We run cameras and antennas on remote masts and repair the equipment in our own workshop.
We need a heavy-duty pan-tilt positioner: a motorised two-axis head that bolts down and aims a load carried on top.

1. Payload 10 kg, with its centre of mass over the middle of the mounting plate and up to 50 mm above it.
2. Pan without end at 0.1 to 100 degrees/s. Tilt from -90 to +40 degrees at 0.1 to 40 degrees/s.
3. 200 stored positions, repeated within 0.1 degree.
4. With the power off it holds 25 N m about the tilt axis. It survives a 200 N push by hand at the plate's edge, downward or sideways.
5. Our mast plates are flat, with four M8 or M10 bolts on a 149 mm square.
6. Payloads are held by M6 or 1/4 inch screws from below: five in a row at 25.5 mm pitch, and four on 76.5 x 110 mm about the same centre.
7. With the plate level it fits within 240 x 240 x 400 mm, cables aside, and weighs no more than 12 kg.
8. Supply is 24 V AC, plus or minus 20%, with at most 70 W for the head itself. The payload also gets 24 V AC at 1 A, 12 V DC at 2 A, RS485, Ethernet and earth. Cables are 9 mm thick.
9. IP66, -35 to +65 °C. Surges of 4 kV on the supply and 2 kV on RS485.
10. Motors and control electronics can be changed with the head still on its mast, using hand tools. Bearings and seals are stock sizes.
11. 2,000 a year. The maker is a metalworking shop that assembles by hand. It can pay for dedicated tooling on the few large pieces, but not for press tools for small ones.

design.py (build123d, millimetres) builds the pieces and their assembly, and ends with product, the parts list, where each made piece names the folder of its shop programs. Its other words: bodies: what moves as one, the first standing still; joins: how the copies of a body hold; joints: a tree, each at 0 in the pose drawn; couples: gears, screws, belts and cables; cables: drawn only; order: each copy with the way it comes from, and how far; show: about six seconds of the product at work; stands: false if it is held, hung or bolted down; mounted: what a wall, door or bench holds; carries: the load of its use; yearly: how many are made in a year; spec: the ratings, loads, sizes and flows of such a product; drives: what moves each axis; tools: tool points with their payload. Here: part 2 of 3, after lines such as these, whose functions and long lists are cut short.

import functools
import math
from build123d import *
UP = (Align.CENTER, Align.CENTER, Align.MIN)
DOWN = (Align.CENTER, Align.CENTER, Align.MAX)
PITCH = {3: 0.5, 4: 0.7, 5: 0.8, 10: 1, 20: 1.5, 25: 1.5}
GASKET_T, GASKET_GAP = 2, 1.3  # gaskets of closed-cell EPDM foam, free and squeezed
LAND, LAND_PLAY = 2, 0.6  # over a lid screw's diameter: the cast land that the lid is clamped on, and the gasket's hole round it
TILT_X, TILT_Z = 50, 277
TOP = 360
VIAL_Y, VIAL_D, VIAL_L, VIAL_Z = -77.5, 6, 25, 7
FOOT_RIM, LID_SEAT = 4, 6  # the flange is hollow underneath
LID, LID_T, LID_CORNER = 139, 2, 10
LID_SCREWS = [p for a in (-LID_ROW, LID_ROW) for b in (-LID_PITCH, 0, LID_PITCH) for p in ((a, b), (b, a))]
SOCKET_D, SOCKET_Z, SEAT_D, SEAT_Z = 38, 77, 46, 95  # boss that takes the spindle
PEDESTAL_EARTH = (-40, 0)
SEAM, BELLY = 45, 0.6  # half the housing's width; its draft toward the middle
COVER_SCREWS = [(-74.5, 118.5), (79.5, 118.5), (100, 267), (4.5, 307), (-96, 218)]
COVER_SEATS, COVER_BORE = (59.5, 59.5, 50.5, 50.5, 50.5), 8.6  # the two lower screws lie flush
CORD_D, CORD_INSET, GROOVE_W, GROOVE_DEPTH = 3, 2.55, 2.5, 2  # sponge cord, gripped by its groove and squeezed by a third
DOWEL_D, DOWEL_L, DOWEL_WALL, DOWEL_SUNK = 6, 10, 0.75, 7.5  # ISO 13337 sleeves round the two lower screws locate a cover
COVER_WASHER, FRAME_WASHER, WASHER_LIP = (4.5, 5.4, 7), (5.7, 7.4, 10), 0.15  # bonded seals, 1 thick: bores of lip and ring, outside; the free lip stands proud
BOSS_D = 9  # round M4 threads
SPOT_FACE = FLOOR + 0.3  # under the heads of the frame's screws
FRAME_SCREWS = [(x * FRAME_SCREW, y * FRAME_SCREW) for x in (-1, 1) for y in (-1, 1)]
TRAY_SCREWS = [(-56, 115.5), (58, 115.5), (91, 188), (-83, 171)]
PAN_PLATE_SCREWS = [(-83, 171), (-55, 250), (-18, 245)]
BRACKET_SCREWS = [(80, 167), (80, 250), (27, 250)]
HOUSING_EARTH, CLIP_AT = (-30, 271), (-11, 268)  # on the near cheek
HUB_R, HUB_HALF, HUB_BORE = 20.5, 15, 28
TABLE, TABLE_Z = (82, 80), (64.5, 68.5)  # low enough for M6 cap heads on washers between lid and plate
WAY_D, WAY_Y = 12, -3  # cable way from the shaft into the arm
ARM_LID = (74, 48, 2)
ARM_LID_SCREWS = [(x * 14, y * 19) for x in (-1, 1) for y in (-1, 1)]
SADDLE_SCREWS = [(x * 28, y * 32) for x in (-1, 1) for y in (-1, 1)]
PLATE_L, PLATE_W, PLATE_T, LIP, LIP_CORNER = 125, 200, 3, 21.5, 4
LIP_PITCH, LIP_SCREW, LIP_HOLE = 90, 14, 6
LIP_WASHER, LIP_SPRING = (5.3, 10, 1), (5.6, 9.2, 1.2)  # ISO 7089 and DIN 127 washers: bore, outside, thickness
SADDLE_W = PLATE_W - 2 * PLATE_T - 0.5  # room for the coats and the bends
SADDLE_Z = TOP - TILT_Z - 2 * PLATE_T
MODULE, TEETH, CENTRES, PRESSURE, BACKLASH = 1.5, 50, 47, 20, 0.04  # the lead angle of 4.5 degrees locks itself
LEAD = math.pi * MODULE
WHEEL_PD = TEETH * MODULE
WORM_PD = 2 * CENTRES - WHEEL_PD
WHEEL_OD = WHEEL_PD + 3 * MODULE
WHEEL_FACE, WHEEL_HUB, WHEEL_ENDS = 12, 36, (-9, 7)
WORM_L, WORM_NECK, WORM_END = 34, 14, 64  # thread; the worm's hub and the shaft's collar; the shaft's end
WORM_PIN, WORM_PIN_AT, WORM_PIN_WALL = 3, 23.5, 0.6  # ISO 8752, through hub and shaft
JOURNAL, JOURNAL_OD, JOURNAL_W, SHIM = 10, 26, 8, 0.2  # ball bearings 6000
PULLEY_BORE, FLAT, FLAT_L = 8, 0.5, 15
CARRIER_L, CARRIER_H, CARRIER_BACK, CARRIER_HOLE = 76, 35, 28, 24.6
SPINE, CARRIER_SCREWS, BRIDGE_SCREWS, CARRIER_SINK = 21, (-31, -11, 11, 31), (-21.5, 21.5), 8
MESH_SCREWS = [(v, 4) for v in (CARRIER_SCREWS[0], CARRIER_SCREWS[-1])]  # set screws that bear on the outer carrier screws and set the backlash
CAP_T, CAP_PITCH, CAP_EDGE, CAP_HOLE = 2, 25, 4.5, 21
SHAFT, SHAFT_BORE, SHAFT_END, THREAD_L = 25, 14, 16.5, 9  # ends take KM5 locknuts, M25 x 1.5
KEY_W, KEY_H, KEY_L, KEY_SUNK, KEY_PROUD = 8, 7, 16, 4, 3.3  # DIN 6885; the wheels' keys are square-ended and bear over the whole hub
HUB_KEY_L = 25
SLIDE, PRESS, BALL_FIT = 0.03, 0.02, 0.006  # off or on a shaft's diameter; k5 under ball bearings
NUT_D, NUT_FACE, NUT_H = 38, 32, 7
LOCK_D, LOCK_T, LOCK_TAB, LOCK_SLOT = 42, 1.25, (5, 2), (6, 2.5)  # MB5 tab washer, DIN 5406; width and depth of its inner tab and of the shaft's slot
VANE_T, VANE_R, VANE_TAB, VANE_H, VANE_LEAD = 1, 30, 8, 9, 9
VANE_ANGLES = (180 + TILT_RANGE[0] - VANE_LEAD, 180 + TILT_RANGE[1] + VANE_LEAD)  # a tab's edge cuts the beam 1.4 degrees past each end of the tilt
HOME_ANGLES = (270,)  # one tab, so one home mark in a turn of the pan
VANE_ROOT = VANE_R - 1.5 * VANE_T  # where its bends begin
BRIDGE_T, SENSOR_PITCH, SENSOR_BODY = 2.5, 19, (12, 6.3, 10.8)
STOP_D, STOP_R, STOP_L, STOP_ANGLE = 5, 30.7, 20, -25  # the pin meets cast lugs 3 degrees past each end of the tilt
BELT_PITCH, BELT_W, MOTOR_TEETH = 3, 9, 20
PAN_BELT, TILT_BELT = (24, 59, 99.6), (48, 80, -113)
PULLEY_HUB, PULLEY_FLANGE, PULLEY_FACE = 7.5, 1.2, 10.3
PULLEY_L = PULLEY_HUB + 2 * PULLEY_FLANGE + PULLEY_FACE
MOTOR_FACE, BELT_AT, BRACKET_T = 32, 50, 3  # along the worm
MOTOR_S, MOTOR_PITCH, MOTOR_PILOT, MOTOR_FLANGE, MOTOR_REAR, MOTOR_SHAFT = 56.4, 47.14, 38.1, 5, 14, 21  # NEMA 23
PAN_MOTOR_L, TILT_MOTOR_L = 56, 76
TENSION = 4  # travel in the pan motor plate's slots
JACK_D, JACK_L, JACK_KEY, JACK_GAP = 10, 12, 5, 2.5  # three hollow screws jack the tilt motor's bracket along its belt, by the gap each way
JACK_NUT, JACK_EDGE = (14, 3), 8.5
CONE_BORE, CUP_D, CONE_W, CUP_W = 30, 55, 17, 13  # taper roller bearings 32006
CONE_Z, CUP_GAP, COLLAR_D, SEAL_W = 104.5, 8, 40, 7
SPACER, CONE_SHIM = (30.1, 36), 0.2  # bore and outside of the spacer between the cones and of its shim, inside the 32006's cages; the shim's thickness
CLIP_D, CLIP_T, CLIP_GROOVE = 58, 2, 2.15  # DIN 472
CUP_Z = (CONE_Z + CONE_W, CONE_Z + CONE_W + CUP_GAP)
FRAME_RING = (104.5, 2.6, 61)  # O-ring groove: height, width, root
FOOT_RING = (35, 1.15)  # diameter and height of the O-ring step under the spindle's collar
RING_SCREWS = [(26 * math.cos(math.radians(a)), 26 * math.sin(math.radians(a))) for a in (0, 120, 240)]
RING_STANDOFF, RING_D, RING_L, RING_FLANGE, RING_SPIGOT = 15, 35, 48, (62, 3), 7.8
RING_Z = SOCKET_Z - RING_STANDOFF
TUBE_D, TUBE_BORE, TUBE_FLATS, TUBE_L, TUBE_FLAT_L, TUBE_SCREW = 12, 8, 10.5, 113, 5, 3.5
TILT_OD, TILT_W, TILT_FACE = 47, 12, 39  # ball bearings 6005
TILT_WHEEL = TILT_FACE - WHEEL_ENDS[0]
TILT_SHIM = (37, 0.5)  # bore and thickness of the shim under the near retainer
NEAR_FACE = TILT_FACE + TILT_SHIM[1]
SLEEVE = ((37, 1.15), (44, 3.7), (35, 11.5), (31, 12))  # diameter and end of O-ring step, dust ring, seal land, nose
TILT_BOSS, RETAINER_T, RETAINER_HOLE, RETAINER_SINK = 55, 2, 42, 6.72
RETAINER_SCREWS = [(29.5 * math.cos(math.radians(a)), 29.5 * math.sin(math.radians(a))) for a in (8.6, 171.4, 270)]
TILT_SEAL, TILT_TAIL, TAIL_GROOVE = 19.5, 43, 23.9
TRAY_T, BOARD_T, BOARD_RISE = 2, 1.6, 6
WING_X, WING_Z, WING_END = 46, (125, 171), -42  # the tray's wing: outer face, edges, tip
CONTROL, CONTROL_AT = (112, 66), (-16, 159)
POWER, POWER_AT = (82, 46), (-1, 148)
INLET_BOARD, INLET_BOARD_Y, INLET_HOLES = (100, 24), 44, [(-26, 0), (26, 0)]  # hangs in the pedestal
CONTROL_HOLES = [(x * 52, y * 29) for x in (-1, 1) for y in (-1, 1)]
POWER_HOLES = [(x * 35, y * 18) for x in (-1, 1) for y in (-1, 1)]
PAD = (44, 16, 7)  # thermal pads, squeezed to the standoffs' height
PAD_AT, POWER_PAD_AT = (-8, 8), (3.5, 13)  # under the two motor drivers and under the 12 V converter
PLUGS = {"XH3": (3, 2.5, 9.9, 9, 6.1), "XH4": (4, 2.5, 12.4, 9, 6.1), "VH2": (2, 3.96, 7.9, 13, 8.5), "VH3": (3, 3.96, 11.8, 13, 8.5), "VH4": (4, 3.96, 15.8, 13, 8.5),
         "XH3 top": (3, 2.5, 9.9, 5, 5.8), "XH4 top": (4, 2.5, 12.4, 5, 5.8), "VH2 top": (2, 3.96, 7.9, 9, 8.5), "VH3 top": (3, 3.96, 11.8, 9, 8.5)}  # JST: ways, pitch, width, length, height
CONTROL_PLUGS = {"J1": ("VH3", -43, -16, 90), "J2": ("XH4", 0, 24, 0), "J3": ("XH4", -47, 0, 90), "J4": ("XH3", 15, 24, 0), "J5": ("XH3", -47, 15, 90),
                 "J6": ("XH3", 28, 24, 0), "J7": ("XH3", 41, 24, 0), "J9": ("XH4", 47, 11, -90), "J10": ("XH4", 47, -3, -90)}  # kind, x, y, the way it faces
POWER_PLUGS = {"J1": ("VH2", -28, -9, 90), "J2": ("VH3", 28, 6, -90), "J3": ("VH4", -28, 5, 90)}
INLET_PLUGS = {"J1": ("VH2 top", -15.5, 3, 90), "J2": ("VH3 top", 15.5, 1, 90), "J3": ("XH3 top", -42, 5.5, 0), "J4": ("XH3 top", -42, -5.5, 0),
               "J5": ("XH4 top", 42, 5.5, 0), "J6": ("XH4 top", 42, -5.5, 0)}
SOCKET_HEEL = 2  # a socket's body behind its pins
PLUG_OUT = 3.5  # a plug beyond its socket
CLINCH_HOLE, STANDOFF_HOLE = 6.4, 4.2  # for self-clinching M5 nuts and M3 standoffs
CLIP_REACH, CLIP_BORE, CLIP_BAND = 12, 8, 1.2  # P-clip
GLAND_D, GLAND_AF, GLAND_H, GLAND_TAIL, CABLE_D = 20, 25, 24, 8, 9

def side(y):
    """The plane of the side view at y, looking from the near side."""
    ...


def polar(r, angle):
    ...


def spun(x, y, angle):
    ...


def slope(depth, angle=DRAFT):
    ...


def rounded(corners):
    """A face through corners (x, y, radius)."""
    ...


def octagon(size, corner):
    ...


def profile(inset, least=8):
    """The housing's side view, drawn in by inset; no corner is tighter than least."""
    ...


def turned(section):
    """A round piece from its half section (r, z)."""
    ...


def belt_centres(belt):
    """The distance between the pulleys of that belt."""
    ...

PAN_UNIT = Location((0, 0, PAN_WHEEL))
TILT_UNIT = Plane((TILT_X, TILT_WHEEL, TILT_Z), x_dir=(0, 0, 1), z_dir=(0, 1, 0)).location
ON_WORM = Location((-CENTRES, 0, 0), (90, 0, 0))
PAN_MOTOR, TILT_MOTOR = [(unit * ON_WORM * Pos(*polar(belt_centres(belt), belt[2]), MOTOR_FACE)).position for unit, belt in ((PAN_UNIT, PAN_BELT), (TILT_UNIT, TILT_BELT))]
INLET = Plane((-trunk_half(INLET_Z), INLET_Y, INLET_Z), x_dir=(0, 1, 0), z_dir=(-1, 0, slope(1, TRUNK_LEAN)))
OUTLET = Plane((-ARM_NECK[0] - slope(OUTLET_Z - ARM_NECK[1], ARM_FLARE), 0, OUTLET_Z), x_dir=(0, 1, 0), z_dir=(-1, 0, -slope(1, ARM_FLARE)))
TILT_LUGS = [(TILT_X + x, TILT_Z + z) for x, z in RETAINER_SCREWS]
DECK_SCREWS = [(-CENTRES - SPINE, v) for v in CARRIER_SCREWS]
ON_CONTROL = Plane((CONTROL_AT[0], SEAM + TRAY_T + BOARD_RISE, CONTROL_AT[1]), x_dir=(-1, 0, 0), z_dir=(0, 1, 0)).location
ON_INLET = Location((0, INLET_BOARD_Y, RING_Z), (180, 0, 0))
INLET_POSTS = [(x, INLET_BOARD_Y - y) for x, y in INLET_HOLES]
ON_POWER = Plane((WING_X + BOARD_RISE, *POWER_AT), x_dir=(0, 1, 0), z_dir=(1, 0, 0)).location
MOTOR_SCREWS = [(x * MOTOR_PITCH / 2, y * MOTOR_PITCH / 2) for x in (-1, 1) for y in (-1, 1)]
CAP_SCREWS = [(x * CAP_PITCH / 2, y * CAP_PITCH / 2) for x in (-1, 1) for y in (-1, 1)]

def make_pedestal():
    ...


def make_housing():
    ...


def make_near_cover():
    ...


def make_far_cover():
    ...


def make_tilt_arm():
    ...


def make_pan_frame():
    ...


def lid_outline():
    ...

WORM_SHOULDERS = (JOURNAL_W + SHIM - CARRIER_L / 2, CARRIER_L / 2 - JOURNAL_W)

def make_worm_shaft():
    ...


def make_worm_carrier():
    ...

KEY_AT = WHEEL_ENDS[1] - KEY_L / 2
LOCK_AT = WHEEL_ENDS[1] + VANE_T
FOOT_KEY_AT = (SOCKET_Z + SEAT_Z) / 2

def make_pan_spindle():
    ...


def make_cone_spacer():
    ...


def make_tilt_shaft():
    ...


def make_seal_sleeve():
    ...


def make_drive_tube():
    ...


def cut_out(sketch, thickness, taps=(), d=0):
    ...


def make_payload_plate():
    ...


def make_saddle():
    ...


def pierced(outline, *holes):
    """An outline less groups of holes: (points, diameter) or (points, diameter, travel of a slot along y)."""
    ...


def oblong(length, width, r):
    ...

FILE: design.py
def bottom_lid_flat():
    return pierced(lid_outline(), (LID_SCREWS, 4.5))


def make_bottom_lid():
    return cut_out(bottom_lid_flat(), LID_T)


def lid_gasket_flat():
    with BuildSketch() as gasket:
        add(pierced(lid_outline(), (LID_SCREWS, 4 + LAND + LAND_PLAY)))
        add(octagon(LID - 27, 7), mode=Mode.SUBTRACT)
    return gasket.sketch


def make_lid_gasket():
    return cut_out(lid_gasket_flat(), GASKET_T)


def arm_lid_flat():
    return pierced(oblong(*ARM_LID[:2], 4), (ARM_LID_SCREWS, 3.4))


def make_arm_lid():
    return cut_out(arm_lid_flat(), ARM_LID[2])


def arm_gasket_flat():
    with BuildSketch() as gasket:
        add(pierced(oblong(*ARM_LID[:2], 4), (ARM_LID_SCREWS, 3 + LAND + LAND_PLAY)))
        RectangleRounded(ARM_LID[0] - 11, ARM_LID[1] - 21, 3, mode=Mode.SUBTRACT)
    return gasket.sketch


def make_arm_gasket():
    return cut_out(arm_gasket_flat(), GASKET_T)


def bearing_cap_flat():
    return pierced(oblong(CAP_PITCH + 2 * CAP_EDGE, CAP_PITCH + 2 * CAP_EDGE, CAP_EDGE), ([(0, 0)], CAP_HOLE), (CAP_SCREWS, 4.5))


def make_bearing_cap():
    return cut_out(bearing_cap_flat(), CAP_T)


def retainer_flat():
    with BuildSketch() as ring:
        Circle(TILT_BOSS / 2)
        with Locations(RETAINER_SCREWS):
            Circle(BOSS_D / 2)
        fillet([v for v in ring.vertices() if any(math.dist((v.X, v.Y), p) < BOSS_D / 2 + 0.01 and abs(math.hypot(v.X, v.Y) - TILT_BOSS / 2) < 0.01 for p in RETAINER_SCREWS)], 1)
    return pierced(ring.sketch, ([(0, 0)], RETAINER_HOLE))


def make_bearing_retainer():
    with BuildPart() as retainer:
        extrude(retainer_flat(), amount=RETAINER_T)
        with Locations([(x, y, RETAINER_T) for x, y in RETAINER_SCREWS]):
            CounterSinkHole(1.7, RETAINER_SINK / 2, counter_sink_angle=90)
    return retainer.part


SENSOR_SCREWS = [(way * SENSOR_PITCH / 2 - VANE_R, 0) for way in (-1, 1)]


def bridge_flat():
    back, wide = -CENTRES - CARRIER_BACK - 1, BRIDGE_SCREWS[1] + 4.5
    with BuildSketch() as bridge:
        add(rounded([(back, -wide, 4), (-60, -wide, 4), (-38, -11, 10), (11, -11, 10), (11, 11, 10), (-38, 11, 10), (-60, wide, 4), (back, wide, 4)]))
        with Locations((-VANE_R, 0)):
            RectangleRounded(SENSOR_BODY[0] + 0.5, SENSOR_BODY[1] + 1.5, 0.6, mode=Mode.SUBTRACT)
        with BuildSketch(mode=Mode.SUBTRACT):  # takes the drive tube's flats
            Circle(TUBE_D / 2 + 0.4)
            Rectangle(TUBE_FLATS + 0.3, 2 * TUBE_D, mode=Mode.INTERSECT)
    return pierced(bridge.sketch, ([(-CENTRES - SPINE, v) for v in BRIDGE_SCREWS], 4.5), (DECK_SCREWS[1:3], 10))


def make_sensor_bridge():
    return cut_out(bridge_flat(), BRIDGE_T, SENSOR_SCREWS, 3)


def vane_flat(reach, angles):
    with BuildSketch() as flat:
        Circle(NUT_D / 2)
        for angle in angles:
            Rectangle(reach, VANE_TAB, rotation=angle, align=(Align.MIN, Align.CENTER))
        Circle(SHAFT / 2 + 0.15, mode=Mode.SUBTRACT)
        with Locations((KEY_SUNK + 0.5 - SHAFT / 2 - 1, 0)):  # lug in the keyway
            Rectangle(6, KEY_W - 0.3, align=(Align.MAX, Align.CENTER))
    return flat.sketch


def vane(angles):
    t, start = VANE_T, VANE_ROOT
    with BuildPart() as piece:
        extrude(vane_flat(start, angles), amount=t)
        for angle in angles:
            with BuildSketch(Plane.XZ.rotated((0, 0, angle))):
                with Locations((start, 2 * t)):
                    Circle(2 * t)
                    Circle(t, mode=Mode.SUBTRACT)
                    Rectangle(2 * t, 2 * t, align=(Align.MIN, Align.MAX), mode=Mode.INTERSECT)
                with Locations((start + t, 2 * t)):
                    Rectangle(t, VANE_H - 2 * t, align=Align.MIN)
            extrude(amount=VANE_TAB / 2, both=True)
    return piece.part


def make_sensor_vane():
    return vane(VANE_ANGLES)


def make_home_vane():
    return vane(HOME_ANGLES)


PAN_MOTOR_SCREWS = [(PAN_MOTOR.X + x, PAN_MOTOR.Z + z) for x, z in MOTOR_SCREWS]
TILT_MOTOR_SCREWS = [(TILT_MOTOR.Y + y, TILT_MOTOR.Z + z) for y, z in MOTOR_SCREWS]


def pan_plate_flat():
    outline = rounded([(-88.5, 163, 4), (-77, 163, 4), (-77, 177, 3), (-25, 177, 4), (-25, 233, 4), (-11, 238, 4), (-11, 253, 4), (-60, 258, 5), (-88.5, 238, 8)])
    return pierced(outline, ([(PAN_MOTOR.X, PAN_MOTOR.Z)], MOTOR_PILOT + 0.3), (PAN_PLATE_SCREWS, 4.5, TENSION))


def make_pan_motor_plate():
    return cut_out(pierced(pan_plate_flat(), (PAN_MOTOR_SCREWS, CLINCH_HOLE)), BRACKET_T)


BRACKET_HALF = 30.5
BRACKET_Z = (TILT_MOTOR.Z - BRACKET_HALF, TILT_MOTOR.Z + BRACKET_HALF)
BRACKET_HEEL = TILT_MOTOR.X + BRACKET_T
BRACKET_Y = -SEAM - JACK_GAP  # inner face of its foot


def bracket_foot():
    (low, high), x, e = BRACKET_Z, BRACKET_HEEL, JACK_EDGE
    (front, bottom), (_, top), (rear, _) = BRACKET_SCREWS
    with BuildSketch() as foot:
        add(rounded([(x, low, 0), (front - 22, low, 6), (front - 7, bottom - e, 6), (front + e, bottom - e, 8), (front + e, top + e, 8), (rear - e, top + e, 8),
                     (rear - e, high + 4, 1.5), (x + 1, high + 4, 1.8), (x + 1, high, 0), (x, high, 0)]))
        with Locations((55, 210)):
            RectangleRounded(36, 44, 8, mode=Mode.SUBTRACT)
    return foot.sketch


def bracket_leg():
    (low, high), root, tip = BRACKET_Z, BRACKET_Y + BRACKET_T, TILT_MOTOR.Y + BRACKET_HALF
    return pierced(rounded([(root, low, 0), (tip, low, 3), (tip, high, 3), (root, high, 0)]), ([(TILT_MOTOR.Y, TILT_MOTOR.Z)], MOTOR_PILOT + 0.3))


def elbow(centre, t, quarter, heights):
    """A bend of radius t about an upright line at centre, in that quarter of the plan."""
    with BuildPart() as bend:
        with BuildSketch(Plane.XY.offset(heights[0])):
            with Locations(centre):
                Circle(2 * t)
                Circle(t, mode=Mode.SUBTRACT)
                Rectangle(2 * t, 2 * t, align=quarter, mode=Mode.INTERSECT)
        extrude(amount=heights[1] - heights[0])
    return bend.part


def make_tilt_motor_bracket():
    with BuildPart() as bracket:
        extrude(side(BRACKET_Y) * pierced(bracket_foot(), (BRACKET_SCREWS, JACK_D)), amount=BRACKET_T, dir=(0, -1, 0))
        add(elbow((BRACKET_HEEL, BRACKET_Y + BRACKET_T), BRACKET_T, Align.MAX, BRACKET_Z))
        extrude(Plane.YZ.offset(TILT_MOTOR.X) * pierced(bracket_leg(), (TILT_MOTOR_SCREWS, CLINCH_HOLE)), amount=BRACKET_T, dir=(-1, 0, 0))
    return bracket.part


WING_ROOT = WING_X - 2 * TRAY_T
BACK_POSTS = [(CONTROL_AT[0] + x, CONTROL_AT[1] + z) for x, z in CONTROL_HOLES]
WING_POSTS = [(POWER_AT[0] + y, POWER_AT[1] + z) for y, z in POWER_HOLES]


def tray_back():
    (low, high), x = WING_Z, WING_ROOT
    outline = rounded([(-63, 125.8, 2), (-63, 110.5, 4), (64, 110.5, 4), (64, low - 3, 2), (x - 2.5, low - 3, 1.2), (x - 2.5, low, 1.2), (x, low, 0), (x, high, 0), (x - 2.5, high, 1.2), (x - 2.5, high + 3, 1.2),
                       (90, high + 3, 3), (96.5, 185, 3), (96.5, 195, 4), (-87.5, 195, 4), (-87.5, 168, 4), (-75, 125.8, 4)])
    return pierced(outline, (TRAY_SCREWS, 4.5))


def tray_wing():
    (low, high), y = WING_Z, SEAM - TRAY_T
    return rounded([(WING_END, low, 3), (y, low, 0), (y, high, 0), (WING_END, high, 3)])


def make_board_tray():
    with BuildPart() as tray:  # leads the drivers' heat into the housing
        extrude(side(SEAM) * pierced(tray_back(), (BACK_POSTS, STANDOFF_HOLE)), amount=TRAY_T, dir=(0, 1, 0))
        add(elbow((WING_ROOT, SEAM - TRAY_T), TRAY_T, Align.MIN, WING_Z))
        extrude(Plane.YZ.offset(WING_X) * pierced(tray_wing(), (WING_POSTS, STANDOFF_HOLE)), amount=TRAY_T, dir=(-1, 0, 0))
    return tray.part


def lead_holes(plugs):
    """For the pins of the VH headers."""
    return [Vector(x, y) + Vector(spun((k - (PLUGS[kind][0] - 1) / 2) * PLUGS[kind][1], 0, turn)) for kind, x, y, turn in plugs.values() if kind[0] == "V" for k in range(PLUGS[kind][0])], 1.7


def make_control_board():
    return cut_out(pierced(oblong(*CONTROL, 2), (CONTROL_HOLES, 3.2), lead_holes(CONTROL_PLUGS)), BOARD_T)


def make_power_board():
    return cut_out(pierced(oblong(*POWER, 2), (POWER_HOLES, 3.2), lead_holes(POWER_PLUGS)), BOARD_T)


def make_inlet_board():
    return cut_out(pierced(oblong(*INLET_BOARD, 2), (INLET_HOLES, 4.3), lead_holes(INLET_PLUGS)), BOARD_T)


# ---- Bought parts, to their standards and data sheets

def ring(bore, outside, width):
    return turned([(bore / 2, 0), (outside / 2, 0), (outside / 2, width), (bore / 2, width)])


def hexagon(flats, z, height):
    with BuildPart() as bar:
        with BuildSketch(Plane.XY.offset(z)):
            RegularPolygon(flats / 2, 6, major_radius=False)
        extrude(amount=height)
    return bar.part


def make_screw(kind, d, length):
    head, high, key = {("cap", 4): (7, 4, 3), ("cap", 5): (8.5, 5, 4), ("button", 3): (5.7, 1.65, 2), ("button", 4): (7.6, 2.2, 2.5), ("button", 5): (9.5, 2.75, 3)}[kind, d]
    crown = [(head / 2, 0.9 * high), (0.45 * head, high)] if kind == "cap" else [(head / 2, 0.2 * high), (0.42 * head, 0.62 * high), (0.28 * head, high)]
    with BuildPart() as screw:
        add(turned([(0, -length), (0.38 * d, -length), (d / 2, 0.12 * d - length), (d / 2, 0), (head / 2, 0), *crown, (0, high)]))
        add(hexagon(key, 0.45 * high, high), mode=Mode.SUBTRACT)
    return screw.part


def make_countersunk_screw(d, length):
    with BuildPart() as screw:
        add(turned([(0, -length), (0.4 * d, -length), (d / 2, 0.1 * d - length), (d / 2, -0.62 * d), (1.12 * d, 0), (0, 0)]))
        add(hexagon(d / 2 + 0.5, -0.37 * d, d), mode=Mode.SUBTRACT)
    return screw.part


def make_set_screw(d, length):
    with BuildPart() as screw:
        Cylinder(d / 2, length, align=DOWN)
        add(hexagon(d / 2, -length / 2, length), mode=Mode.SUBTRACT)
    return screw.part


def make_jack_screw():
    with BuildPart() as screw:
        add(turned([(0, 0), (JACK_D / 2 - 0.6, 0), (JACK_D / 2, 0.6), (JACK_D / 2, JACK_L - 0.6), (JACK_D / 2 - 0.6, JACK_L), (0, JACK_L)]))
        add(hexagon(JACK_KEY, 0, JACK_L), mode=Mode.SUBTRACT)
    return screw.part


def make_jack_nut():
    with BuildPart() as nut:
        add(hexagon(JACK_NUT[0], 0, JACK_NUT[1]))
        Cylinder(JACK_D / 2, JACK_NUT[1], align=UP, mode=Mode.SUBTRACT)
    return nut.part


def make_spring_pin(d, length, wall):
    """It runs down from z = 0."""
    r, lead = d / 2, 0.6
    with BuildPart() as pin:
        add(turned([(r - wall, 0), (r - wall / 2, 0), (r, -lead), (r, lead - length), (r - wall / 2, -length), (r - wall, -length)]))
        Box(0.12 * d, d, length, align=(Align.CENTER, Align.MAX, Align.MAX), mode=Mode.SUBTRACT)
    return pin.part


def make_spring_washer():
    with BuildPart() as washer:
        add(ring(*LIP_SPRING))
        with Locations(Location((LIP_SPRING[1] / 2, 0, LIP_SPRING[2] / 2), (30, 0, 0))):
            Box(LIP_SPRING[1] / 2, 0.3, 4 * LIP_SPRING[2], mode=Mode.SUBTRACT)
    return washer.part


WORM_TIP, WORM_ROOT = WORM_PD / 2 + MODULE, WORM_PD / 2 - 1.25 * MODULE


def make_worm():
    b, n, half, end = JOURNAL / 2, WORM_NECK / 2, WORM_L / 2, WORM_SHOULDERS[1]
    out = WORM_TIP + 0.3
    floor, mouth = (LEAD / 4 + slope(r - WORM_PD / 2, PRESSURE) for r in (WORM_ROOT, out))
    with BuildPart() as worm:  # single start, right hand
        add(turned([(b + 0.3, -half), (n, -half), (WORM_TIP, 1.5 - half), (WORM_TIP, half - 1.5), (n, half), (n, end), (b, end), (b, 0.3 - half)]))
        groove = Face(Wire.make_polygon([(WORM_ROOT, 0, -floor), (out, 0, -mouth), (out, 0, mouth), (WORM_ROOT, 0, floor)]))
        turn = Solid.sweep(groove, Edge.make_helix(LEAD, LEAD, WORM_PD / 2), is_frenet=True)
        for k in range(-4, 4):
            add(Pos(0, 0, k * LEAD) * turn, mode=Mode.SUBTRACT)
        with Locations(Plane.YZ * Pos(0, WORM_PIN_AT)):
            Cylinder(WORM_PIN / 2, WORM_NECK, mode=Mode.SUBTRACT)
    return worm.part


def wheel_flank(z, h, way):
    """The point of the wheel's flank, in the plane z, that the worm's thread touches at h from the worm's axis."""
    r, advance, lean = math.hypot(h, z), LEAD / (2 * math.pi), slope(1, PRESSURE)
    on_worm = way * (LEAD / 4 + BACKLASH / 2 - lean * (r - WORM_PD / 2)) - advance * math.atan2(z, h)
    touch = (WORM_PD / 2 - h) / (advance * z / r ** 2 - way * lean * h / r)
    turn = math.atan2(touch, CENTRES - h) - (touch - on_worm) / (WHEEL_PD / 2)
    return (*polar(math.hypot(CENTRES - h, touch), 180 + 180 / TEETH - math.degrees(turn)), z)


def tooth_gap(z):
    """The space between two teeth in the plane z, from beyond the rim down to the root."""
    top, tip, root = WORM_PD / 2 - 1.5 * MODULE, math.sqrt(WORM_TIP ** 2 - z ** 2), math.sqrt((WORM_TIP + MODULE / 4) ** 2 - z ** 2)
    left, right = ([Vector(wheel_flank(z, top + (tip - top) * k / 4, way)) for k in range(5)] for way in (1, -1))
    feet = [Vector(*polar(CENTRES - root, math.degrees(math.atan2(p.Y, p.X))), z) for p in (left[-1], right[-1])]
    return Wire([Edge.make_spline(left, parameters=range(5)), *Wire.make_polygon([left[-1], *feet, right[-1]], close=False).edges(),
                 Edge.make_spline(right[::-1], parameters=range(5)), Edge.make_line(right[0], left[0])])


def make_worm_wheel():
    b, h, t, f, (low, high) = SHAFT / 2, WHEEL_HUB / 2, WHEEL_OD / 2, WHEEL_FACE / 2, WHEEL_ENDS
    with BuildPart() as wheel:  # the throat wraps the worm, so that the teeth touch it along lines
        add(turned([(b + 0.5, low), (h, low), (h, -f), (t - 0.5, -f), (t, 0.5 - f), (t, f - 0.5), (t - 0.5, f), (h + 1, f), (h + 1, high), (b + 0.5, high), (b, high - 0.5), (b, low + 0.5)]))
        Torus(CENTRES, WORM_PD / 2 - MODULE, mode=Mode.SUBTRACT)
        gap = Solid.make_loft([tooth_gap((f + 0.2) * k / 3) for k in range(-3, 4)])
        with PolarLocations(0, TEETH):
            add(gap, mode=Mode.SUBTRACT)
        with BuildSketch():
            Rectangle(SHAFT / 2 + KEY_PROUD, KEY_W, align=(Align.MAX, Align.CENTER))
        extrude(amount=WHEEL_FACE, both=True, mode=Mode.SUBTRACT)
        with Locations(polar(STOP_R, STOP_ANGLE)):
            Cylinder((STOP_D - PRESS) / 2, WHEEL_FACE, mode=Mode.SUBTRACT)
    return wheel.part


def make_cover_seal():
    path = profile(CORD_INSET).outer_wire()
    with BuildPart() as seal:
        with BuildSketch(Plane(path @ 0, z_dir=path % 0)):
            Circle(CORD_D / 2)
        sweep(path=path)
    return seal.part


def make_inner_ring(bore, outside, width):
    return ring(bore, bore + 0.32 * (outside - bore), width)


def make_outer_ring(bore, outside, width):
    """With its balls and its seals, which lie back from the faces."""
    gap, lip = (bore + 0.34 * (outside - bore)) / 2, (bore + 0.72 * (outside - bore)) / 2
    return turned([(gap, 0.3), (lip, 0.3), (lip, 0), (outside / 2, 0), (outside / 2, width), (lip, width), (lip, width - 0.3), (gap, width - 0.3)])


def make_bearing_cup():
    return turned([(22.1, 0), (CUP_D / 2 - 0.5, 0), (CUP_D / 2, 0.5), (CUP_D / 2, CUP_W), (25.8, CUP_W)])


def make_bearing_cone():
    with BuildPart() as cone:
        add(turned([(CONE_BORE / 2, 0), (17.8, 0), (17.8, 2.2), (17.1, 2.2), (19.6, 13.8), (21.5, 13.8), (21.5, CONE_W), (CONE_BORE / 2 + 0.5, CONE_W), (CONE_BORE / 2, CONE_W - 0.5)]))
        add(turned([(20.1, 1.5), (20.8, 1.5), (24.1, 14.5), (23.4, 14.5)]))
        with PolarLocations(0, 19):
            add(Pos(21.25, 0, 8) * Rot(0, 14.06, 0) * Solid.make_cone(2.75, 3.14, 11.5, Plane.XY.offset(-5.75)), mode=Mode.ADD)
    return cone.part


def make_shaft_seal(d, outside):
    """The air side lies on z = 0."""
    r, h, w = d / 2, (outside - d) / 2, SEAL_W
    case = [(0.93, 0), (1, 0.1), (1, 0.9), (0.93, 1), (0.76, 1), (0.72, 0.95), (0.72, 0.28)]
    lips = [(0.3, 0.28), (0.25, 0.42), (0.3, 0.56), (0.4, 0.66), (0.36, 0.88), (0.23, 0.95), (0, 0.72), (0.2, 0.28), (0.2, 0.18), (0, 0.1), (0, 0.04), (0.22, 0)]
    return turned([(r + a * h, b * w) for a, b in case] + [(r + a * w, b * w) for a, b in lips])


def make_bonded_lip(bore, web):
    r, w = bore / 2, web / 2 - 0.01
    half = [(r, 0.3), (r + (w - r) / 4, -WASHER_LIP), ((r + w) / 2, -WASHER_LIP), (w, 0)]
    return turned(half + [(x, 1 - z) for x, z in half[::-1]])


def make_o_ring(bore, cord):
    with BuildPart() as seal:
        Torus((bore + cord) / 2, cord / 2)
    return seal.part


def make_circlip(bore, outside, t, gap):
    with BuildPart() as clip:
        add(ring(bore, outside, t))
        Box(outside, gap, t, align=(Align.MIN, Align.CENTER, Align.MIN), mode=Mode.SUBTRACT)
    return clip.part


def make_locknut():
    with BuildPart() as nut:
        add(turned([(SHAFT / 2, 0), (NUT_FACE / 2, 0), (NUT_D / 2, 1.7), (NUT_D / 2, NUT_H), (SHAFT / 2, NUT_H)]))
        with PolarLocations(NUT_D / 2, 4):
            Box(4, 5, NUT_H, align=UP, mode=Mode.SUBTRACT)
    return nut.part


def make_tab_washer():
    """The inner tab and the outer one that is bent into the nut's slot lie toward +x."""
    face, tip, t, tabs = NUT_FACE / 2, LOCK_D / 2, LOCK_T, 13
    rise = slope(tip - face, 25)
    with BuildPart() as washer:
        add(turned([(SHAFT / 2, 0), (face, 0), (tip, rise), (tip, rise + t), (face, t), (SHAFT / 2, t)]))
        with PolarLocations(face + 1.2, tabs, 180 / tabs):
            Box(tip - face, 4, 4 * t, align=(Align.MIN, Align.CENTER, Align.MIN), mode=Mode.SUBTRACT)
        with Locations((face + 1.2, 0, 0)):
            Box(tip - face, 8, 4 * t, align=(Align.MIN, Align.CENTER, Align.MIN), mode=Mode.SUBTRACT)
        with Locations((face + 1.1, 0, 0.6)):
            Box(t, 4, 4 * t, align=(Align.MIN, Align.CENTER, Align.MIN))
        with Locations((SHAFT / 2 - LOCK_TAB[1], 0, 0)):
            Box(LOCK_TAB[1] + 1, LOCK_TAB[0], t, align=(Align.MIN, Align.CENTER, Align.MIN))
    return washer.part


def make_key(length, square=False):
    with BuildPart() as key:
        with BuildSketch():
            Rectangle(length, KEY_W) if square else SlotOverall(length, KEY_W)
        extrude(amount=KEY_H)
    return key.part


def make_dowel():
    return turned([(0, 0), (STOP_D / 2 - 0.2, 0), (STOP_D / 2, 0.8), (STOP_D / 2, STOP_L - 0.4), (STOP_D / 2 - 0.4, STOP_L), (0, STOP_L)])


def make_clinch_nut():
    return turned([(2.5, -0.9), (3.2, -0.9), (3.2, 0), (4.35, 0), (4.35, 2), (2.5, 2)])


def make_cable_bush(hole, length):
    """Rubber, held by two ribs. The flange lies on z = 0, the barrel points to -z."""
    r = hole / 2
    ribs = [(r + out, z + up) for z in (2 - length, -4) for out, up in ((0, 0), (0.25, 1), (0, 1.2))]
    return turned([(r - 1, -length), (r - 0.4, -length), (r, 0.6 - length), *ribs, (r, 0), (r + 1.5, 0), (r + 1.5, 1.5), (r, 1.5), (r - 1, 0.5)])


def make_hex_standoff():
    flats, stud, pitch = 7, 8, PITCH[4]
    with BuildPart() as standoff:
        Cylinder(0.59 * flats, RING_STANDOFF, align=UP)
        chamfer(standoff.edges().filter_by(GeomType.CIRCLE), 0.08 * flats)
        with BuildSketch():
            RegularPolygon(flats / 2, 6, major_radius=False, rotation=30)
        extrude(amount=RING_STANDOFF, mode=Mode.INTERSECT)
        with Locations((0, 0, RING_STANDOFF)):
            Cylinder(2, 8, align=DOWN, mode=Mode.SUBTRACT)
        Cylinder(2 - 0.65 * pitch, 1.5 * pitch, align=DOWN)  # undercut
        with Locations((0, 0, -1.5 * pitch)):
            Cylinder(2, stud - 1.5 * pitch, align=DOWN)
        chamfer(standoff.edges().group_by(Axis.Z)[0], 0.6 * pitch)
    return standoff.part


def motor_block(top, tall, relieved=True):
    with BuildPart() as block:
        with BuildSketch(Plane.XY.offset(top)):
            add(octagon(MOTOR_S, 4))
            if relieved:  # room for the screws' heads
                with PolarLocations(MOTOR_PITCH / math.sqrt(2) + 5, 4, 45):
                    SlotCenterToCenter(10, 9.6, mode=Mode.SUBTRACT)
        extrude(amount=-tall)
    return block.part


def make_motor_caps(length):
    with BuildPart() as caps:
        add(motor_block(0, MOTOR_FLANGE, False))
        Cylinder(MOTOR_PILOT / 2, 1.6, align=UP)
        with Locations((0, 0, 1.6)):
            Hole(PULLEY_BORE / 2 + 0.1, MOTOR_FLANGE + 0.6)
        with Locations(MOTOR_SCREWS):
            Hole(2.55, MOTOR_FLANGE)
        add(motor_block(MOTOR_REAR - length, MOTOR_REAR))
    return caps.part


def make_motor_stator(length):
    return motor_block(-MOTOR_FLANGE, length - MOTOR_FLANGE - MOTOR_REAR)


def make_motor_shaft():
    with BuildPart() as shaft:
        add(turned([(0, -3.8), (PULLEY_BORE / 2, -3.8), (PULLEY_BORE / 2, MOTOR_SHAFT - 0.5), (PULLEY_BORE / 2 - 0.5, MOTOR_SHAFT), (0, MOTOR_SHAFT)]))
        with Locations((0, PULLEY_BORE / 2 - FLAT, MOTOR_SHAFT - FLAT_L)):
            Box(PULLEY_BORE, 2, FLAT_L, align=(Align.CENTER, Align.MIN, Align.MIN), mode=Mode.SUBTRACT)
    return shaft.part


def pitch_radius(teeth):
    return teeth * BELT_PITCH / (2 * math.pi)


def make_pulley(teeth, flanged=False):
    """The hub's end lies on z = 0; a groove points along x, the set screws along x and y."""
    r = pitch_radius(teeth) - 0.38
    with BuildPart() as pulley:
        Cylinder(8, PULLEY_HUB, align=UP)
        with BuildSketch(Plane.XY.offset(PULLEY_HUB)):
            Circle(r)
            with PolarLocations(r, teeth):
                SlotOverall(2.56, 2, mode=Mode.SUBTRACT)
        extrude(amount=PULLEY_L - PULLEY_HUB)
        if flanged:
            with Locations((0, 0, PULLEY_HUB), (0, 0, PULLEY_L - PULLEY_FLANGE)):
                Cylinder(r + 2, PULLEY_FLANGE, align=UP)
        Cylinder(PULLEY_BORE / 2, PULLEY_L, align=UP, mode=Mode.SUBTRACT)
        with Locations([Location((0, 0, PULLEY_HUB / 2), turn) for turn in ((-90, 0, 0), (0, 90, 0))]):
            Cylinder(2, 8, align=UP, mode=Mode.SUBTRACT)
    return pulley.part

def belt_run(belt):
    """The belt's pitch line, clockwise from where it leaves the worm's pulley: point(s, h), the length to its first tooth, and the turn of the motor's pulley."""
    r1, r2, c = pitch_radius(belt[0]), pitch_radius(MOTOR_TEETH), belt_centres(belt)
    a = math.asin((r1 - r2) / c)
    run, wrap = c * math.cos(a), r2 * (math.pi - 2 * a)

    def point(s, h):
        s %= belt[1] * BELT_PITCH
        if s < run:
            return (r1 + h) * math.sin(a) + s * math.cos(a), (r1 + h) * math.cos(a) - s * math.sin(a)
        if s < run + wrap:
            t = math.pi / 2 - a - (s - run) / r2
            return c + (r2 + h) * math.cos(t), (r2 + h) * math.sin(t)
        if s < 2 * run + wrap:
            s -= run + wrap
            return c + (r2 + h) * math.sin(a) - s * math.cos(a), -(r2 + h) * math.cos(a) - s * math.sin(a)
        t = a - math.pi / 2 - (s - 2 * run - wrap) / r1
        return (r1 + h) * math.cos(t), (r1 + h) * math.sin(t)

    first = r1 * (math.pi / 2 - a + math.radians(belt[2])) % BELT_PITCH
    return point, first, belt[2] + math.degrees(math.pi / 2 - a - (first - run) % BELT_PITCH / r2), (run, wrap)


def make_belt(belt):
    point, first, _, (run, wrap) = belt_run(belt)
    tooth = [(-1, -0.38), (-0.8, -1), (-0.35, -1.5), (0.35, -1.5), (0.8, -1), (1, -0.38)]
    rest = (2 * run + wrap + belt[1] * BELT_PITCH) / 2
    with BuildPart() as loop:
        with BuildSketch():
            with BuildLine():
                Line(point(0, 0.8), point(run, 0.8))
                ThreePointArc(point(run, 0.8), point(run + wrap / 2, 0.8), point(run + wrap, 0.8))
                Line(point(run + wrap, 0.8), point(2 * run + wrap, 0.8))
                ThreePointArc(point(2 * run + wrap, 0.8), point(rest, 0.8), point(0, 0.8))
            make_face()
            Polygon(*[point(first + k * BELT_PITCH + u, h) for k in range(belt[1]) for u, h in tooth][::-1], align=None, mode=Mode.SUBTRACT)
        extrude(amount=BELT_W / 2, both=True)
    return loop.part


def make_slip_ring_stator():
    """The flange's face lies on z = 0."""
    with BuildPart() as stator:
        Cylinder(RING_FLANGE[0] / 2, RING_FLANGE[1], align=DOWN)
        Cylinder(RING_D / 2, RING_L, align=DOWN)
        Hole(9.1, RING_L - 6)
        with Locations(RING_SCREWS):
            Hole(2.25)
    return stator.part


def make_slip_ring_rotor():
    r = RING_SPIGOT / 2
    with BuildPart() as rotor:
        add(turned([(0, 6.1 - RING_L), (9, 6.1 - RING_L), (9, 1), (r, 1), (r, 10), (0, 10)]))
        with Locations((r - FLAT, 0, 1)):  # flat for the drive tube's set screw
            Box(2, RING_SPIGOT, 10, align=(Align.MIN, Align.CENTER, Align.MIN), mode=Mode.SUBTRACT)
    return rotor.part


def make_photo_sensor():
    """The ears lie on z = 0, the jaws hang below."""
    long, wide, high = SENSOR_BODY
    with BuildPart() as sensor:
        with BuildSketch():
            SlotOverall(SENSOR_PITCH + 5.5, wide - 0.4)
            with GridLocations(SENSOR_PITCH, 0, 2, 1):
                Circle(1.65, mode=Mode.SUBTRACT)
        extrude(amount=3.1)
        with Locations((0, 0, 3.1)):
            Box(long, wide, high, align=DOWN)
        with Locations((0, 0, -0.5)):
            Box(3.1, wide, high, align=DOWN, mode=Mode.SUBTRACT)
    return sensor.part


def make_socket(kind):
    """A header: its pins lie on the x axis, its mouth faces +y. A top-entry one is stood on its heel."""
    _, _, wide, long, high = PLUGS[kind]
    with BuildPart() as socket:
        with Locations((0, -SOCKET_HEEL, 0)):
            Box(wide, long + SOCKET_HEEL, high, align=(Align.CENTER, Align.MIN, Align.MIN))
        with Locations((0, 3, 0.8)):
            Box(wide - 1.6, long, high - 1.6, align=(Align.CENTER, Align.MIN, Align.MIN), mode=Mode.SUBTRACT)
            Box(2, long, high, align=(Align.CENTER, Align.MIN, Align.MIN), mode=Mode.SUBTRACT)
    return socket.part


def make_plug(kind):
    _, _, wide, long, high = PLUGS[kind]
    with BuildPart() as plug:
        with Locations((0, 3, 0.8)):
            Box(wide - 1.7, long - 3 + PLUG_OUT, high - 1.7, align=(Align.CENTER, Align.MIN, Align.MIN))
            Box(1.8, long - 3 + PLUG_OUT, high - 0.8, align=(Align.CENTER, Align.MIN, Align.MIN))  # its key
    return plug.part


def make_gland():
    """The sealing ring lies on z = 0, the thread points to -z."""
    r, corner = GLAND_D / 2, 0.57 * GLAND_AF
    with BuildPart() as gland:
        add(hexagon(GLAND_AF, 1, 16))
        add(turned([(0, 1), (corner, 1), (corner, 5.2), (12, 6), (10.6, 6), (10.6, 7.3), (12, 7.3), (corner, 8.1), (corner, 15.5), (12, 17), (0, 17)]), mode=Mode.INTERSECT)
        with BuildSketch(Plane.XZ):
            with BuildLine():
                Polyline((12, 17), (0, 17), (0, GLAND_H), (7, GLAND_H))
                RadiusArc((7, GLAND_H), (12, 17), 8)
            make_face()
        revolve(axis=Axis.Z)
        add(turned([(0, 1 - GLAND_TAIL), (r - 0.7, 1 - GLAND_TAIL), (r, 1.7 - GLAND_TAIL), (r, 1), (0, 1)]))
        add(turned([(0, -GLAND_TAIL), (6.9, -GLAND_TAIL), (6.9, 8), (CABLE_D / 2 + 0.2, 12), (CABLE_D / 2 + 0.2, GLAND_H), (0, GLAND_H)]), mode=Mode.SUBTRACT)
    return gland.part


def make_vial():
    with BuildPart() as vial:
        Cylinder(VIAL_D / 2, VIAL_L, rotation=(0, 90, 0))
        Box(VIAL_L, VIAL_D, VIAL_D / 2, align=DOWN)
    return vial.part


def make_ring_terminal():
    with BuildPart() as lug:
        with BuildSketch():
            Circle(4)
            Rectangle(9, 4, align=(Align.MIN, Align.CENTER))
            Circle(2.15, mode=Mode.SUBTRACT)
        extrude(amount=0.8)
        with Locations(Location((7, 0, 2.2), (0, 90, 0))):
            Cylinder(2.2, 9, align=UP)
    return lug.part


def make_cable_clip():
    """A P-clip: its foot lies on z = 0, its loop runs along y."""
    with BuildPart() as clip:
        with BuildSketch(Plane.XZ):
            with Locations((-5, 0)):
                Rectangle(CLIP_REACH + 5, 2 * CLIP_BAND, align=Align.MIN)
            with Locations((CLIP_REACH, CLIP_BORE / 2 + CLIP_BAND)):
                Circle(CLIP_BORE / 2 + CLIP_BAND)
                Circle(CLIP_BORE / 2, mode=Mode.SUBTRACT)
        extrude(amount=5, both=True)
        Hole(2.2)
    return clip.part


def make_network_plug():
    """RJ45, IEC 60603-7: the cable enters at z = 0."""
    with BuildPart() as plug:
        Box(11.7, 8, 21.5, align=UP)
        Cylinder(2.8, 9, align=UP, mode=Mode.SUBTRACT)
        with BuildSketch(Plane.YZ):
            Polygon((4, 21), (4, 19), (6.2, 6), (7, 6.1), (4.9, 21), align=None)
        extrude(amount=1.6, both=True)
    return plug.part


def make_thermal_pad():
    with BuildPart() as pad:
        Box(*PAD, align=UP)
    return pad.part


# ---- Places

FLIP = Rot(180, 0, 0)
UNITS = (PAN_UNIT, TILT_UNIT)
WORMS = [unit * ON_WORM for unit in UNITS]
BELTS = (PAN_BELT, TILT_BELT)
MOTORS = [worm * Pos(*polar(belt_centres(belt), belt[2]), MOTOR_FACE) for worm, belt in zip(WORMS, BELTS)]
ROTORS = [motor * Rot(0, 0, belt_run(belt)[2]) for motor, belt in zip(MOTORS, BELTS)]
HUB_END = PULLEY_HUB + PULLEY_FLANGE + PULLEY_FACE / 2
WORM_PULLEYS = [worm * Location((0, 0, BELT_AT + HUB_END), (0, 180, 0)) for worm in WORMS]
MOTOR_PULLEYS = [rotor * Pos(0, 0, BELT_AT - HUB_END - MOTOR_FACE) for rotor in ROTORS]
SET_SCREWS = (Location((0, PULLEY_BORE / 2 - FLAT + 4, PULLEY_HUB / 2), (-90, 0, 0)), Location((PULLEY_BORE / 2 + 4, 0, PULLEY_HUB / 2), (0, 90, 0)))  # on the flat, and beside it
CAPS = [worm * turn * Pos(0, 0, CARRIER_L / 2) for worm in WORMS for turn in (Pos(), FLIP)]
BRIDGES = [unit * Pos(0, 0, CARRIER_H / 2) for unit in UNITS]
ARM = Pos(TILT_X, 0, TILT_Z)
AXLE = TILT_UNIT * Pos(0, 0, -TILT_WHEEL)
ENDS = (AXLE * FLIP, AXLE)  # near, far
CUPS = (Pos(0, 0, CUP_Z[0]) * FLIP, Pos(0, 0, CUP_Z[1]))
LIPS = [Pos(TILT_X, 0, TOP - LIP_SCREW) * Rot(0, 0, turn) * Location((x, -PLATE_W / 2, 0), (90, 0, 0)) for turn in (0, 180) for x in (-LIP_PITCH / 2, LIP_PITCH / 2)]
GLANDS = (INLET.location, ARM * OUTLET.location)
BOARD_POSTS = [ON_CONTROL * Pos(*p) for p in CONTROL_HOLES] + [ON_POWER * Pos(*p) for p in POWER_HOLES]
SOCKETS = {f"{board} {ref}": (kind, place * Pos(x, y, BOARD_T) * Rot(0, 0, turn) * (Location((0, PLUGS[kind][4] / 2, SOCKET_HEEL), (90, 0, 0)) if "top" in kind else Pos()))
           for board, place, plugs in (("control", ON_CONTROL, CONTROL_PLUGS), ("power", ON_POWER, POWER_PLUGS), ("inlet", ON_INLET, INLET_PLUGS)) for ref, (kind, x, y, turn) in plugs.items()}
LOCKS = [*[unit * Pos(0, 0, LOCK_AT) for unit in UNITS], Pos(0, 0, SOCKET_Z) * FLIP]
LUGS = (Pos(*PEDESTAL_EARTH, SOCKET_Z) * FLIP * Rot(0, 0, 75), side(-TILT_FACE).location * Pos(*HOUSING_EARTH) * Rot(0, 0, -90))
CLIP = side(-TILT_FACE).location * Pos(*CLIP_AT)
NETWORK_PLUG = Plane((-34, -19, 296), x_dir=(0, 1, 0), z_dir=(-2, 0, -1)).location


def on_side(y, points):
    """Places at points of the side view, facing out at y."""
    return [Location((x, y, z), (-math.copysign(90, y), 0, 0)) for x, z in points]


def on_key(place, radius, z):
    return place * Location((KEY_SUNK - radius, 0, z), (0, -90, 0))


def sockets(kind):
    return [place for k, place in SOCKETS.values() if k == kind]


if __name__ == "__main__":
    carrier_screw, set_screw = make_screw("cap", 5, 35), make_set_screw(4, 4)
    m3x6, m3x8, m4x8, m4x10, m5x10 = make_screw("button", 3, 6), make_screw("button", 3, 8), make_screw("button", 4, 8), make_screw("button", 4, 10), make_screw("cap", 5, 10)
    worm, worm_shaft, wheel, carrier, cap, bridge = make_worm(), make_worm_shaft(), make_worm_wheel(), make_worm_carrier(), make_bearing_cap(), make_sensor_bridge()
    seal, retainer, locknut, key, cup, cone = make_cover_seal(), make_bearing_retainer(), make_locknut(), make_key(KEY_L, True), make_bearing_cup(), make_bearing_cone()
    small, large = (JOURNAL, JOURNAL_OD, JOURNAL_W), (SHAFT, TILT_OD, TILT_W)
    cover_seats = [place for way in (-1, 1) for y, p in zip(COVER_SEATS, COVER_SCREWS) for place in on_side(way * y, [p])]
    assembly = Compound(children=[
        Pos() * make_pedestal(),  # Pedestal-1
        Pos(0, VIAL_Y, VIAL_Z) * make_vial(),  # Bubble vial-1
        *[place * make_gland() for place in GLANDS],  # Cable gland
        *[place * ring(GLAND_D + 0.2, GLAND_AF, 1) for place in GLANDS],  # Gland ring
        Pos(0, 0, LID_SEAT - GASKET_GAP) * make_lid_gasket(),  # Lid gasket-1
        Pos(0, 0, LID_SEAT - GASKET_GAP - LID_T) * make_bottom_lid(),  # Bottom lid-1
        *[Pos(x, y, LID_SEAT - GASKET_GAP - LID_T) * FLIP * m4x8 for x, y in LID_SCREWS],  # Lid screw
        Pos() * make_pan_spindle(),  # Pan spindle-1
        Pos(0, 0, SEAT_Z + FOOT_RING[1] / 2) * make_o_ring(FOOT_RING[0], 1.5),  # Foot O-ring-1
        *[on_key(unit, SHAFT / 2, KEY_AT) * key for unit in UNITS],  # Key
        on_key(Pos(), SHAFT / 2, FOOT_KEY_AT) * make_key(KEY_L),  # Foot key-1
        *[place * make_tab_washer() for place in LOCKS],  # Tab washer
        *[place * Pos(0, 0, LOCK_T) * locknut for place in LOCKS],  # Locknut
        *[Pos(x, y, SOCKET_Z) * FLIP * make_hex_standoff() for x, y in RING_SCREWS + INLET_POSTS],  # Ring standoff
        ON_INLET * make_inlet_board(),  # Inlet board-1
        *[ON_INLET * Pos(x, y, BOARD_T) * m4x8 for x, y in INLET_HOLES],  # Inlet screw
        Pos(0, 0, RING_Z) * make_slip_ring_stator(),  # Slip ring stator-1
        Pos(0, 0, RING_Z) * make_slip_ring_rotor(),  # Slip ring rotor-1
        *[Pos(x, y, RING_Z - RING_FLANGE[1]) * FLIP * m4x10 for x, y in RING_SCREWS],  # Slip ring screw
        Pos(0, 0, RING_Z + 1) * make_drive_tube(),  # Drive tube-1
        Location((RING_SPIGOT / 2 - FLAT + 3, 0, RING_Z + 1 + TUBE_SCREW), (0, 90, 0)) * make_set_screw(3, 3),  # Tube set screw-1
        *[place * make_ring_terminal() for place in LUGS],  # Earth lug
        *[place * Pos(0, 0, 0.8) * ring(4.3, 8, 0.5) for place in LUGS],  # Earth washer
        *[place * Pos(0, 0, 1.3) * m4x8 for place in LUGS],  # Earth screw
        Pos() * make_pan_frame(),  # Pan frame-1
        *[Pos(0, 0, z) * make_circlip(CUP_D - 6, CLIP_D, CLIP_T, 12) for z in (CUP_Z[0], CUP_Z[1] - CLIP_T)],  # Bore circlip
        *[place * cup for place in CUPS],  # Pan bearing cup
        *[place * cone for place in CUPS],  # Pan bearing cone
        Pos(0, 0, CUP_Z[0]) * make_cone_spacer(),  # Cone spacer-1
        Pos(0, 0, CUP_Z[1] - CONE_SHIM) * ring(*SPACER, CONE_SHIM),  # Cone shim-1
        Pos(0, 0, CONE_Z - SEAL_W - 0.4) * make_shaft_seal(COLLAR_D, CUP_D),  # Pan seal-1
        Pos(0, 0, FRAME_RING[0]) * make_o_ring(FRAME_RING[2], 2),  # Frame O-ring-1
        *[Pos(x, y, SPOT_FACE) * FLIP * ring(*FRAME_WASHER[1:], 1) for x, y in FRAME_SCREWS],  # Frame seal washer
        *[Pos(x, y, SPOT_FACE) * FLIP * make_bonded_lip(*FRAME_WASHER[:2]) for x, y in FRAME_SCREWS],  # Frame seal lip
        *[Pos(x, y, SPOT_FACE - 1) * FLIP * make_screw("button", 5, 16) for x, y in FRAME_SCREWS],  # Frame screw
        *[unit * wheel for unit in UNITS],  # Worm wheel
        PAN_UNIT * Pos(0, 0, WHEEL_ENDS[1]) * make_home_vane(),  # Home vane-1
        TILT_UNIT * Pos(0, 0, WHEEL_ENDS[1]) * make_sensor_vane(),  # Sensor vane-1
        *[unit * Pos(-CENTRES, 0, 0) * carrier for unit in UNITS],  # Worm carrier
        *[unit * Pos(x, y, CARRIER_H / 2 - CARRIER_SINK) * carrier_screw for unit in UNITS for x, y in DECK_SCREWS],  # Carrier screw
        *[unit * Location((-CENTRES - SPINE - 2.5 - 4, y, z), (0, -90, 0)) * set_screw for unit in UNITS for y, z in MESH_SCREWS],  # Mesh set screw
        *[place * worm_shaft for place in WORMS],  # Worm shaft
        *[place * worm for place in WORMS],  # Worm
        *[place * Location((WORM_NECK / 2, 0, WORM_PIN_AT), (0, 90, 0)) * make_spring_pin(WORM_PIN, WORM_NECK, WORM_PIN_WALL) for place in WORMS],  # Worm pin
        *[place * Pos(0, 0, -JOURNAL_W) * make_inner_ring(*small) for place in CAPS],  # Worm bearing inner
        *[place * Pos(0, 0, -JOURNAL_W) * make_outer_ring(*small) for place in CAPS],  # Worm bearing outer
        *[place * Pos(0, 0, WORM_SHOULDERS[0] - SHIM) * ring(JOURNAL + 0.1, 16, SHIM) for place in WORMS],  # Worm shim
        *[place * cap for place in CAPS],  # Bearing cap
        *[place * Pos(x, y, CAP_T) * m4x8 for place in CAPS for x, y in CAP_SCREWS],  # Cap screw
        *[place * bridge for place in BRIDGES],  # Sensor bridge
        *[place * Pos(-CENTRES - SPINE, v, BRIDGE_T) * m4x8 for place in BRIDGES for v in BRIDGE_SCREWS],  # Bridge screw
        *[place * Pos(-VANE_R, 0, BRIDGE_T) * make_photo_sensor() for place in BRIDGES],  # Photo sensor
        *[place * Pos(x, y, BRIDGE_T + 3.1) * m3x6 for place in BRIDGES for x, y in SENSOR_SCREWS],  # Sensor screw
        WORM_PULLEYS[0] * make_pulley(PAN_BELT[0]),  # Pan pulley-1
        WORM_PULLEYS[1] * make_pulley(TILT_BELT[0]),  # Tilt pulley-1
        *[place * make_pulley(MOTOR_TEETH, True) for place in MOTOR_PULLEYS],  # Motor pulley
        *[place * seat * set_screw for seat in SET_SCREWS for place in WORM_PULLEYS + MOTOR_PULLEYS],  # Pulley set screw
        WORMS[0] * Location((0, 0, BELT_AT), (0, 0, PAN_BELT[2])) * make_belt(PAN_BELT),  # Pan belt-1
        WORMS[1] * Location((0, 0, BELT_AT), (0, 0, TILT_BELT[2])) * make_belt(TILT_BELT),  # Tilt belt-1
        MOTORS[0] * make_motor_caps(PAN_MOTOR_L),  # Pan motor end caps-1
        MOTORS[0] * make_motor_stator(PAN_MOTOR_L),  # Pan motor stator-1
        ROTORS[0] * make_motor_shaft(),  # Pan motor shaft-1
        MOTORS[1] * make_motor_caps(TILT_MOTOR_L),  # Tilt motor end caps-1
        MOTORS[1] * make_motor_stator(TILT_MOTOR_L),  # Tilt motor stator-1
        ROTORS[1] * make_motor_shaft(),  # Tilt motor shaft-1
        *[place * Pos(x, y, -MOTOR_FLANGE) * FLIP * m5x10 for place in MOTORS for x, y in MOTOR_SCREWS],  # Motor screw
        *[place * Pos(x, y, BRACKET_T) * make_clinch_nut() for place in MOTORS for x, y in MOTOR_SCREWS],  # Motor nut
        side(-MOTOR_FACE).location * make_pan_motor_plate(),  # Pan motor plate-1
        Pos() * make_tilt_motor_bracket(),  # Tilt motor bracket-1
        *[place * m4x10 for place in on_side(-MOTOR_FACE - BRACKET_T, PAN_PLATE_SCREWS)],  # Bracket screw
        *[place * make_jack_screw() for place in on_side(-SEAM, BRACKET_SCREWS)],  # Jack screw
        *[place * make_jack_nut() for place in on_side(BRACKET_Y - BRACKET_T, BRACKET_SCREWS)],  # Jack nut
        *[place * make_screw("button", 4, 20) for place in on_side(-SEAM - JACK_L, BRACKET_SCREWS)],  # Jack bolt
        Pos() * make_housing(),  # Housing-1
        side(-SEAM).location * make_near_cover(),  # Near cover-1
        side(SEAM).location * make_far_cover(),  # Far cover-1
        *[side(way * (SEAM + GROOVE_DEPTH - CORD_D / 2)).location * seal for way in (-1, 1)],  # Cover seal
        *[place * make_spring_pin(DOWEL_D, DOWEL_L, DOWEL_WALL) for way in (-1, 1) for place in on_side(way * (SEAM + DOWEL_SUNK), COVER_SCREWS[:2])],  # Cover sleeve
        *[place * ring(*COVER_WASHER[1:], 1) for place in cover_seats],  # Cover seal washer
        *[place * make_bonded_lip(*COVER_WASHER[:2]) for place in cover_seats],  # Cover seal lip
        *[place * make_screw("cap", 4, 25) for way in (-1, 1) for place in on_side(way * (COVER_SEATS[0] + 1), COVER_SCREWS[:2])],  # Lower cover screw
        *[place * make_screw("cap", 4, 16) for way in (-1, 1) for place in on_side(way * (COVER_SEATS[2] + 1), COVER_SCREWS[2:])],  # Cover screw
        AXLE * make_tilt_shaft(),  # Tilt shaft-1
        on_key(AXLE, HUB_BORE / 2, 0) * make_key(HUB_KEY_L),  # Arm key-1
        AXLE * Pos(0, 0, HUB_HALF) * make_seal_sleeve(),  # Seal sleeve-1
        *[end * Pos(0, 0, HUB_HALF + SLEEVE[0][1] / 2) * make_o_ring(SLEEVE[0][0], 1.5) for end in ENDS],  # Hub O-ring
        *[end * Pos(0, 0, TILT_SEAL) * make_shaft_seal(SLEEVE[2][0], TILT_OD) for end in ENDS],  # Tilt seal
        *[end * Pos(0, 0, TILT_FACE - TILT_W) * make_inner_ring(*large) for end in ENDS],  # Tilt bearing inner
        *[end * Pos(0, 0, TILT_FACE - TILT_W) * make_outer_ring(*large) for end in ENDS],  # Tilt bearing outer
        ENDS[0] * Pos(0, 0, TILT_FACE) * make_circlip(TAIL_GROOVE, 29.9, 1.2, 5),  # Shaft circlip-1
        ENDS[0] * Pos(0, 0, TILT_TAIL) * make_cable_bush(SHAFT_BORE, 8),  # Shaft bush-1
        ARM * Pos(0, WAY_Y, HUB_R - 2.5) * make_cable_bush(WAY_D, 11.5),  # Arm bush-1
        ENDS[0] * Pos(0, 0, TILT_FACE) * ring(TILT_SHIM[0], TILT_OD - 0.1, TILT_SHIM[1]),  # Tilt shim-1
        *[ARM * Rot(0, 0, turn) * side(-face).location * retainer for turn, face in ((0, NEAR_FACE), (180, TILT_FACE))],  # Bearing retainer
        *[place * make_countersunk_screw(3, 10) for y in (-NEAR_FACE - RETAINER_T, TILT_FACE + RETAINER_T) for place in on_side(y, TILT_LUGS)],  # Retainer screw
        TILT_UNIT * Pos(*polar(STOP_R, STOP_ANGLE), WHEEL_FACE / 2 - STOP_L) * make_dowel(),  # Stop pin-1
        ARM * make_tilt_arm(),  # Tilt arm-1
        ARM * Pos(0, 0, TABLE_Z[1] + GASKET_GAP - GASKET_T) * make_arm_gasket(),  # Arm gasket-1
        ARM * Pos(0, 0, TABLE_Z[1] + GASKET_GAP) * make_arm_lid(),  # Arm lid-1
        *[ARM * Pos(x, y, TABLE_Z[1] + GASKET_GAP + ARM_LID[2]) * m3x8 for x, y in ARM_LID_SCREWS],  # Arm lid screw
        Pos(TILT_X, 0, TOP - PLATE_T) * make_saddle(),  # Saddle-1
        *[ARM * Pos(x, y, SADDLE_Z + PLATE_T) * make_countersunk_screw(4, 12) for x, y in SADDLE_SCREWS],  # Saddle screw
        *[place * Pos(0, 0, (SADDLE_W - PLATE_W) / 2 - PLATE_T) * FLIP * make_clinch_nut() for place in LIPS],  # Clinch nut
        Pos(TILT_X, 0, TOP) * make_payload_plate(),  # Payload plate-1
        *[place * ring(*LIP_WASHER) for place in LIPS],  # Lip washer
        *[place * Pos(0, 0, LIP_WASHER[2]) * make_spring_washer() for place in LIPS],  # Lip spring washer
        *[place * Pos(0, 0, LIP_WASHER[2] + LIP_SPRING[2]) * make_screw("cap", 5, 12) for place in LIPS],  # Lip screw
        Pos() * make_board_tray(),  # Board tray-1
        *[place * m4x8 for place in on_side(SEAM + TRAY_T, TRAY_SCREWS)],  # Tray screw
        *[place * Pos(0, 0, -BOARD_RISE - TRAY_T) * ring(3, STANDOFF_HOLE, BOARD_RISE + TRAY_T) for place in BOARD_POSTS],  # Board standoff
        *[place * Pos(*at, -BOARD_RISE) * make_thermal_pad() for place, at in ((ON_CONTROL, PAD_AT), (ON_POWER, POWER_PAD_AT))],  # Thermal pad
        ON_CONTROL * make_control_board(),  # Control board-1
        ON_POWER * make_power_board(),  # Power board-1
        *[place * Pos(0, 0, BOARD_T) * m3x8 for place in BOARD_POSTS],  # Board screw
        *[place * make_socket("XH3") for place in sockets("XH3")],  # XH3 socket
        *[place * make_plug("XH3") for place in sockets("XH3")],  # XH3 plug
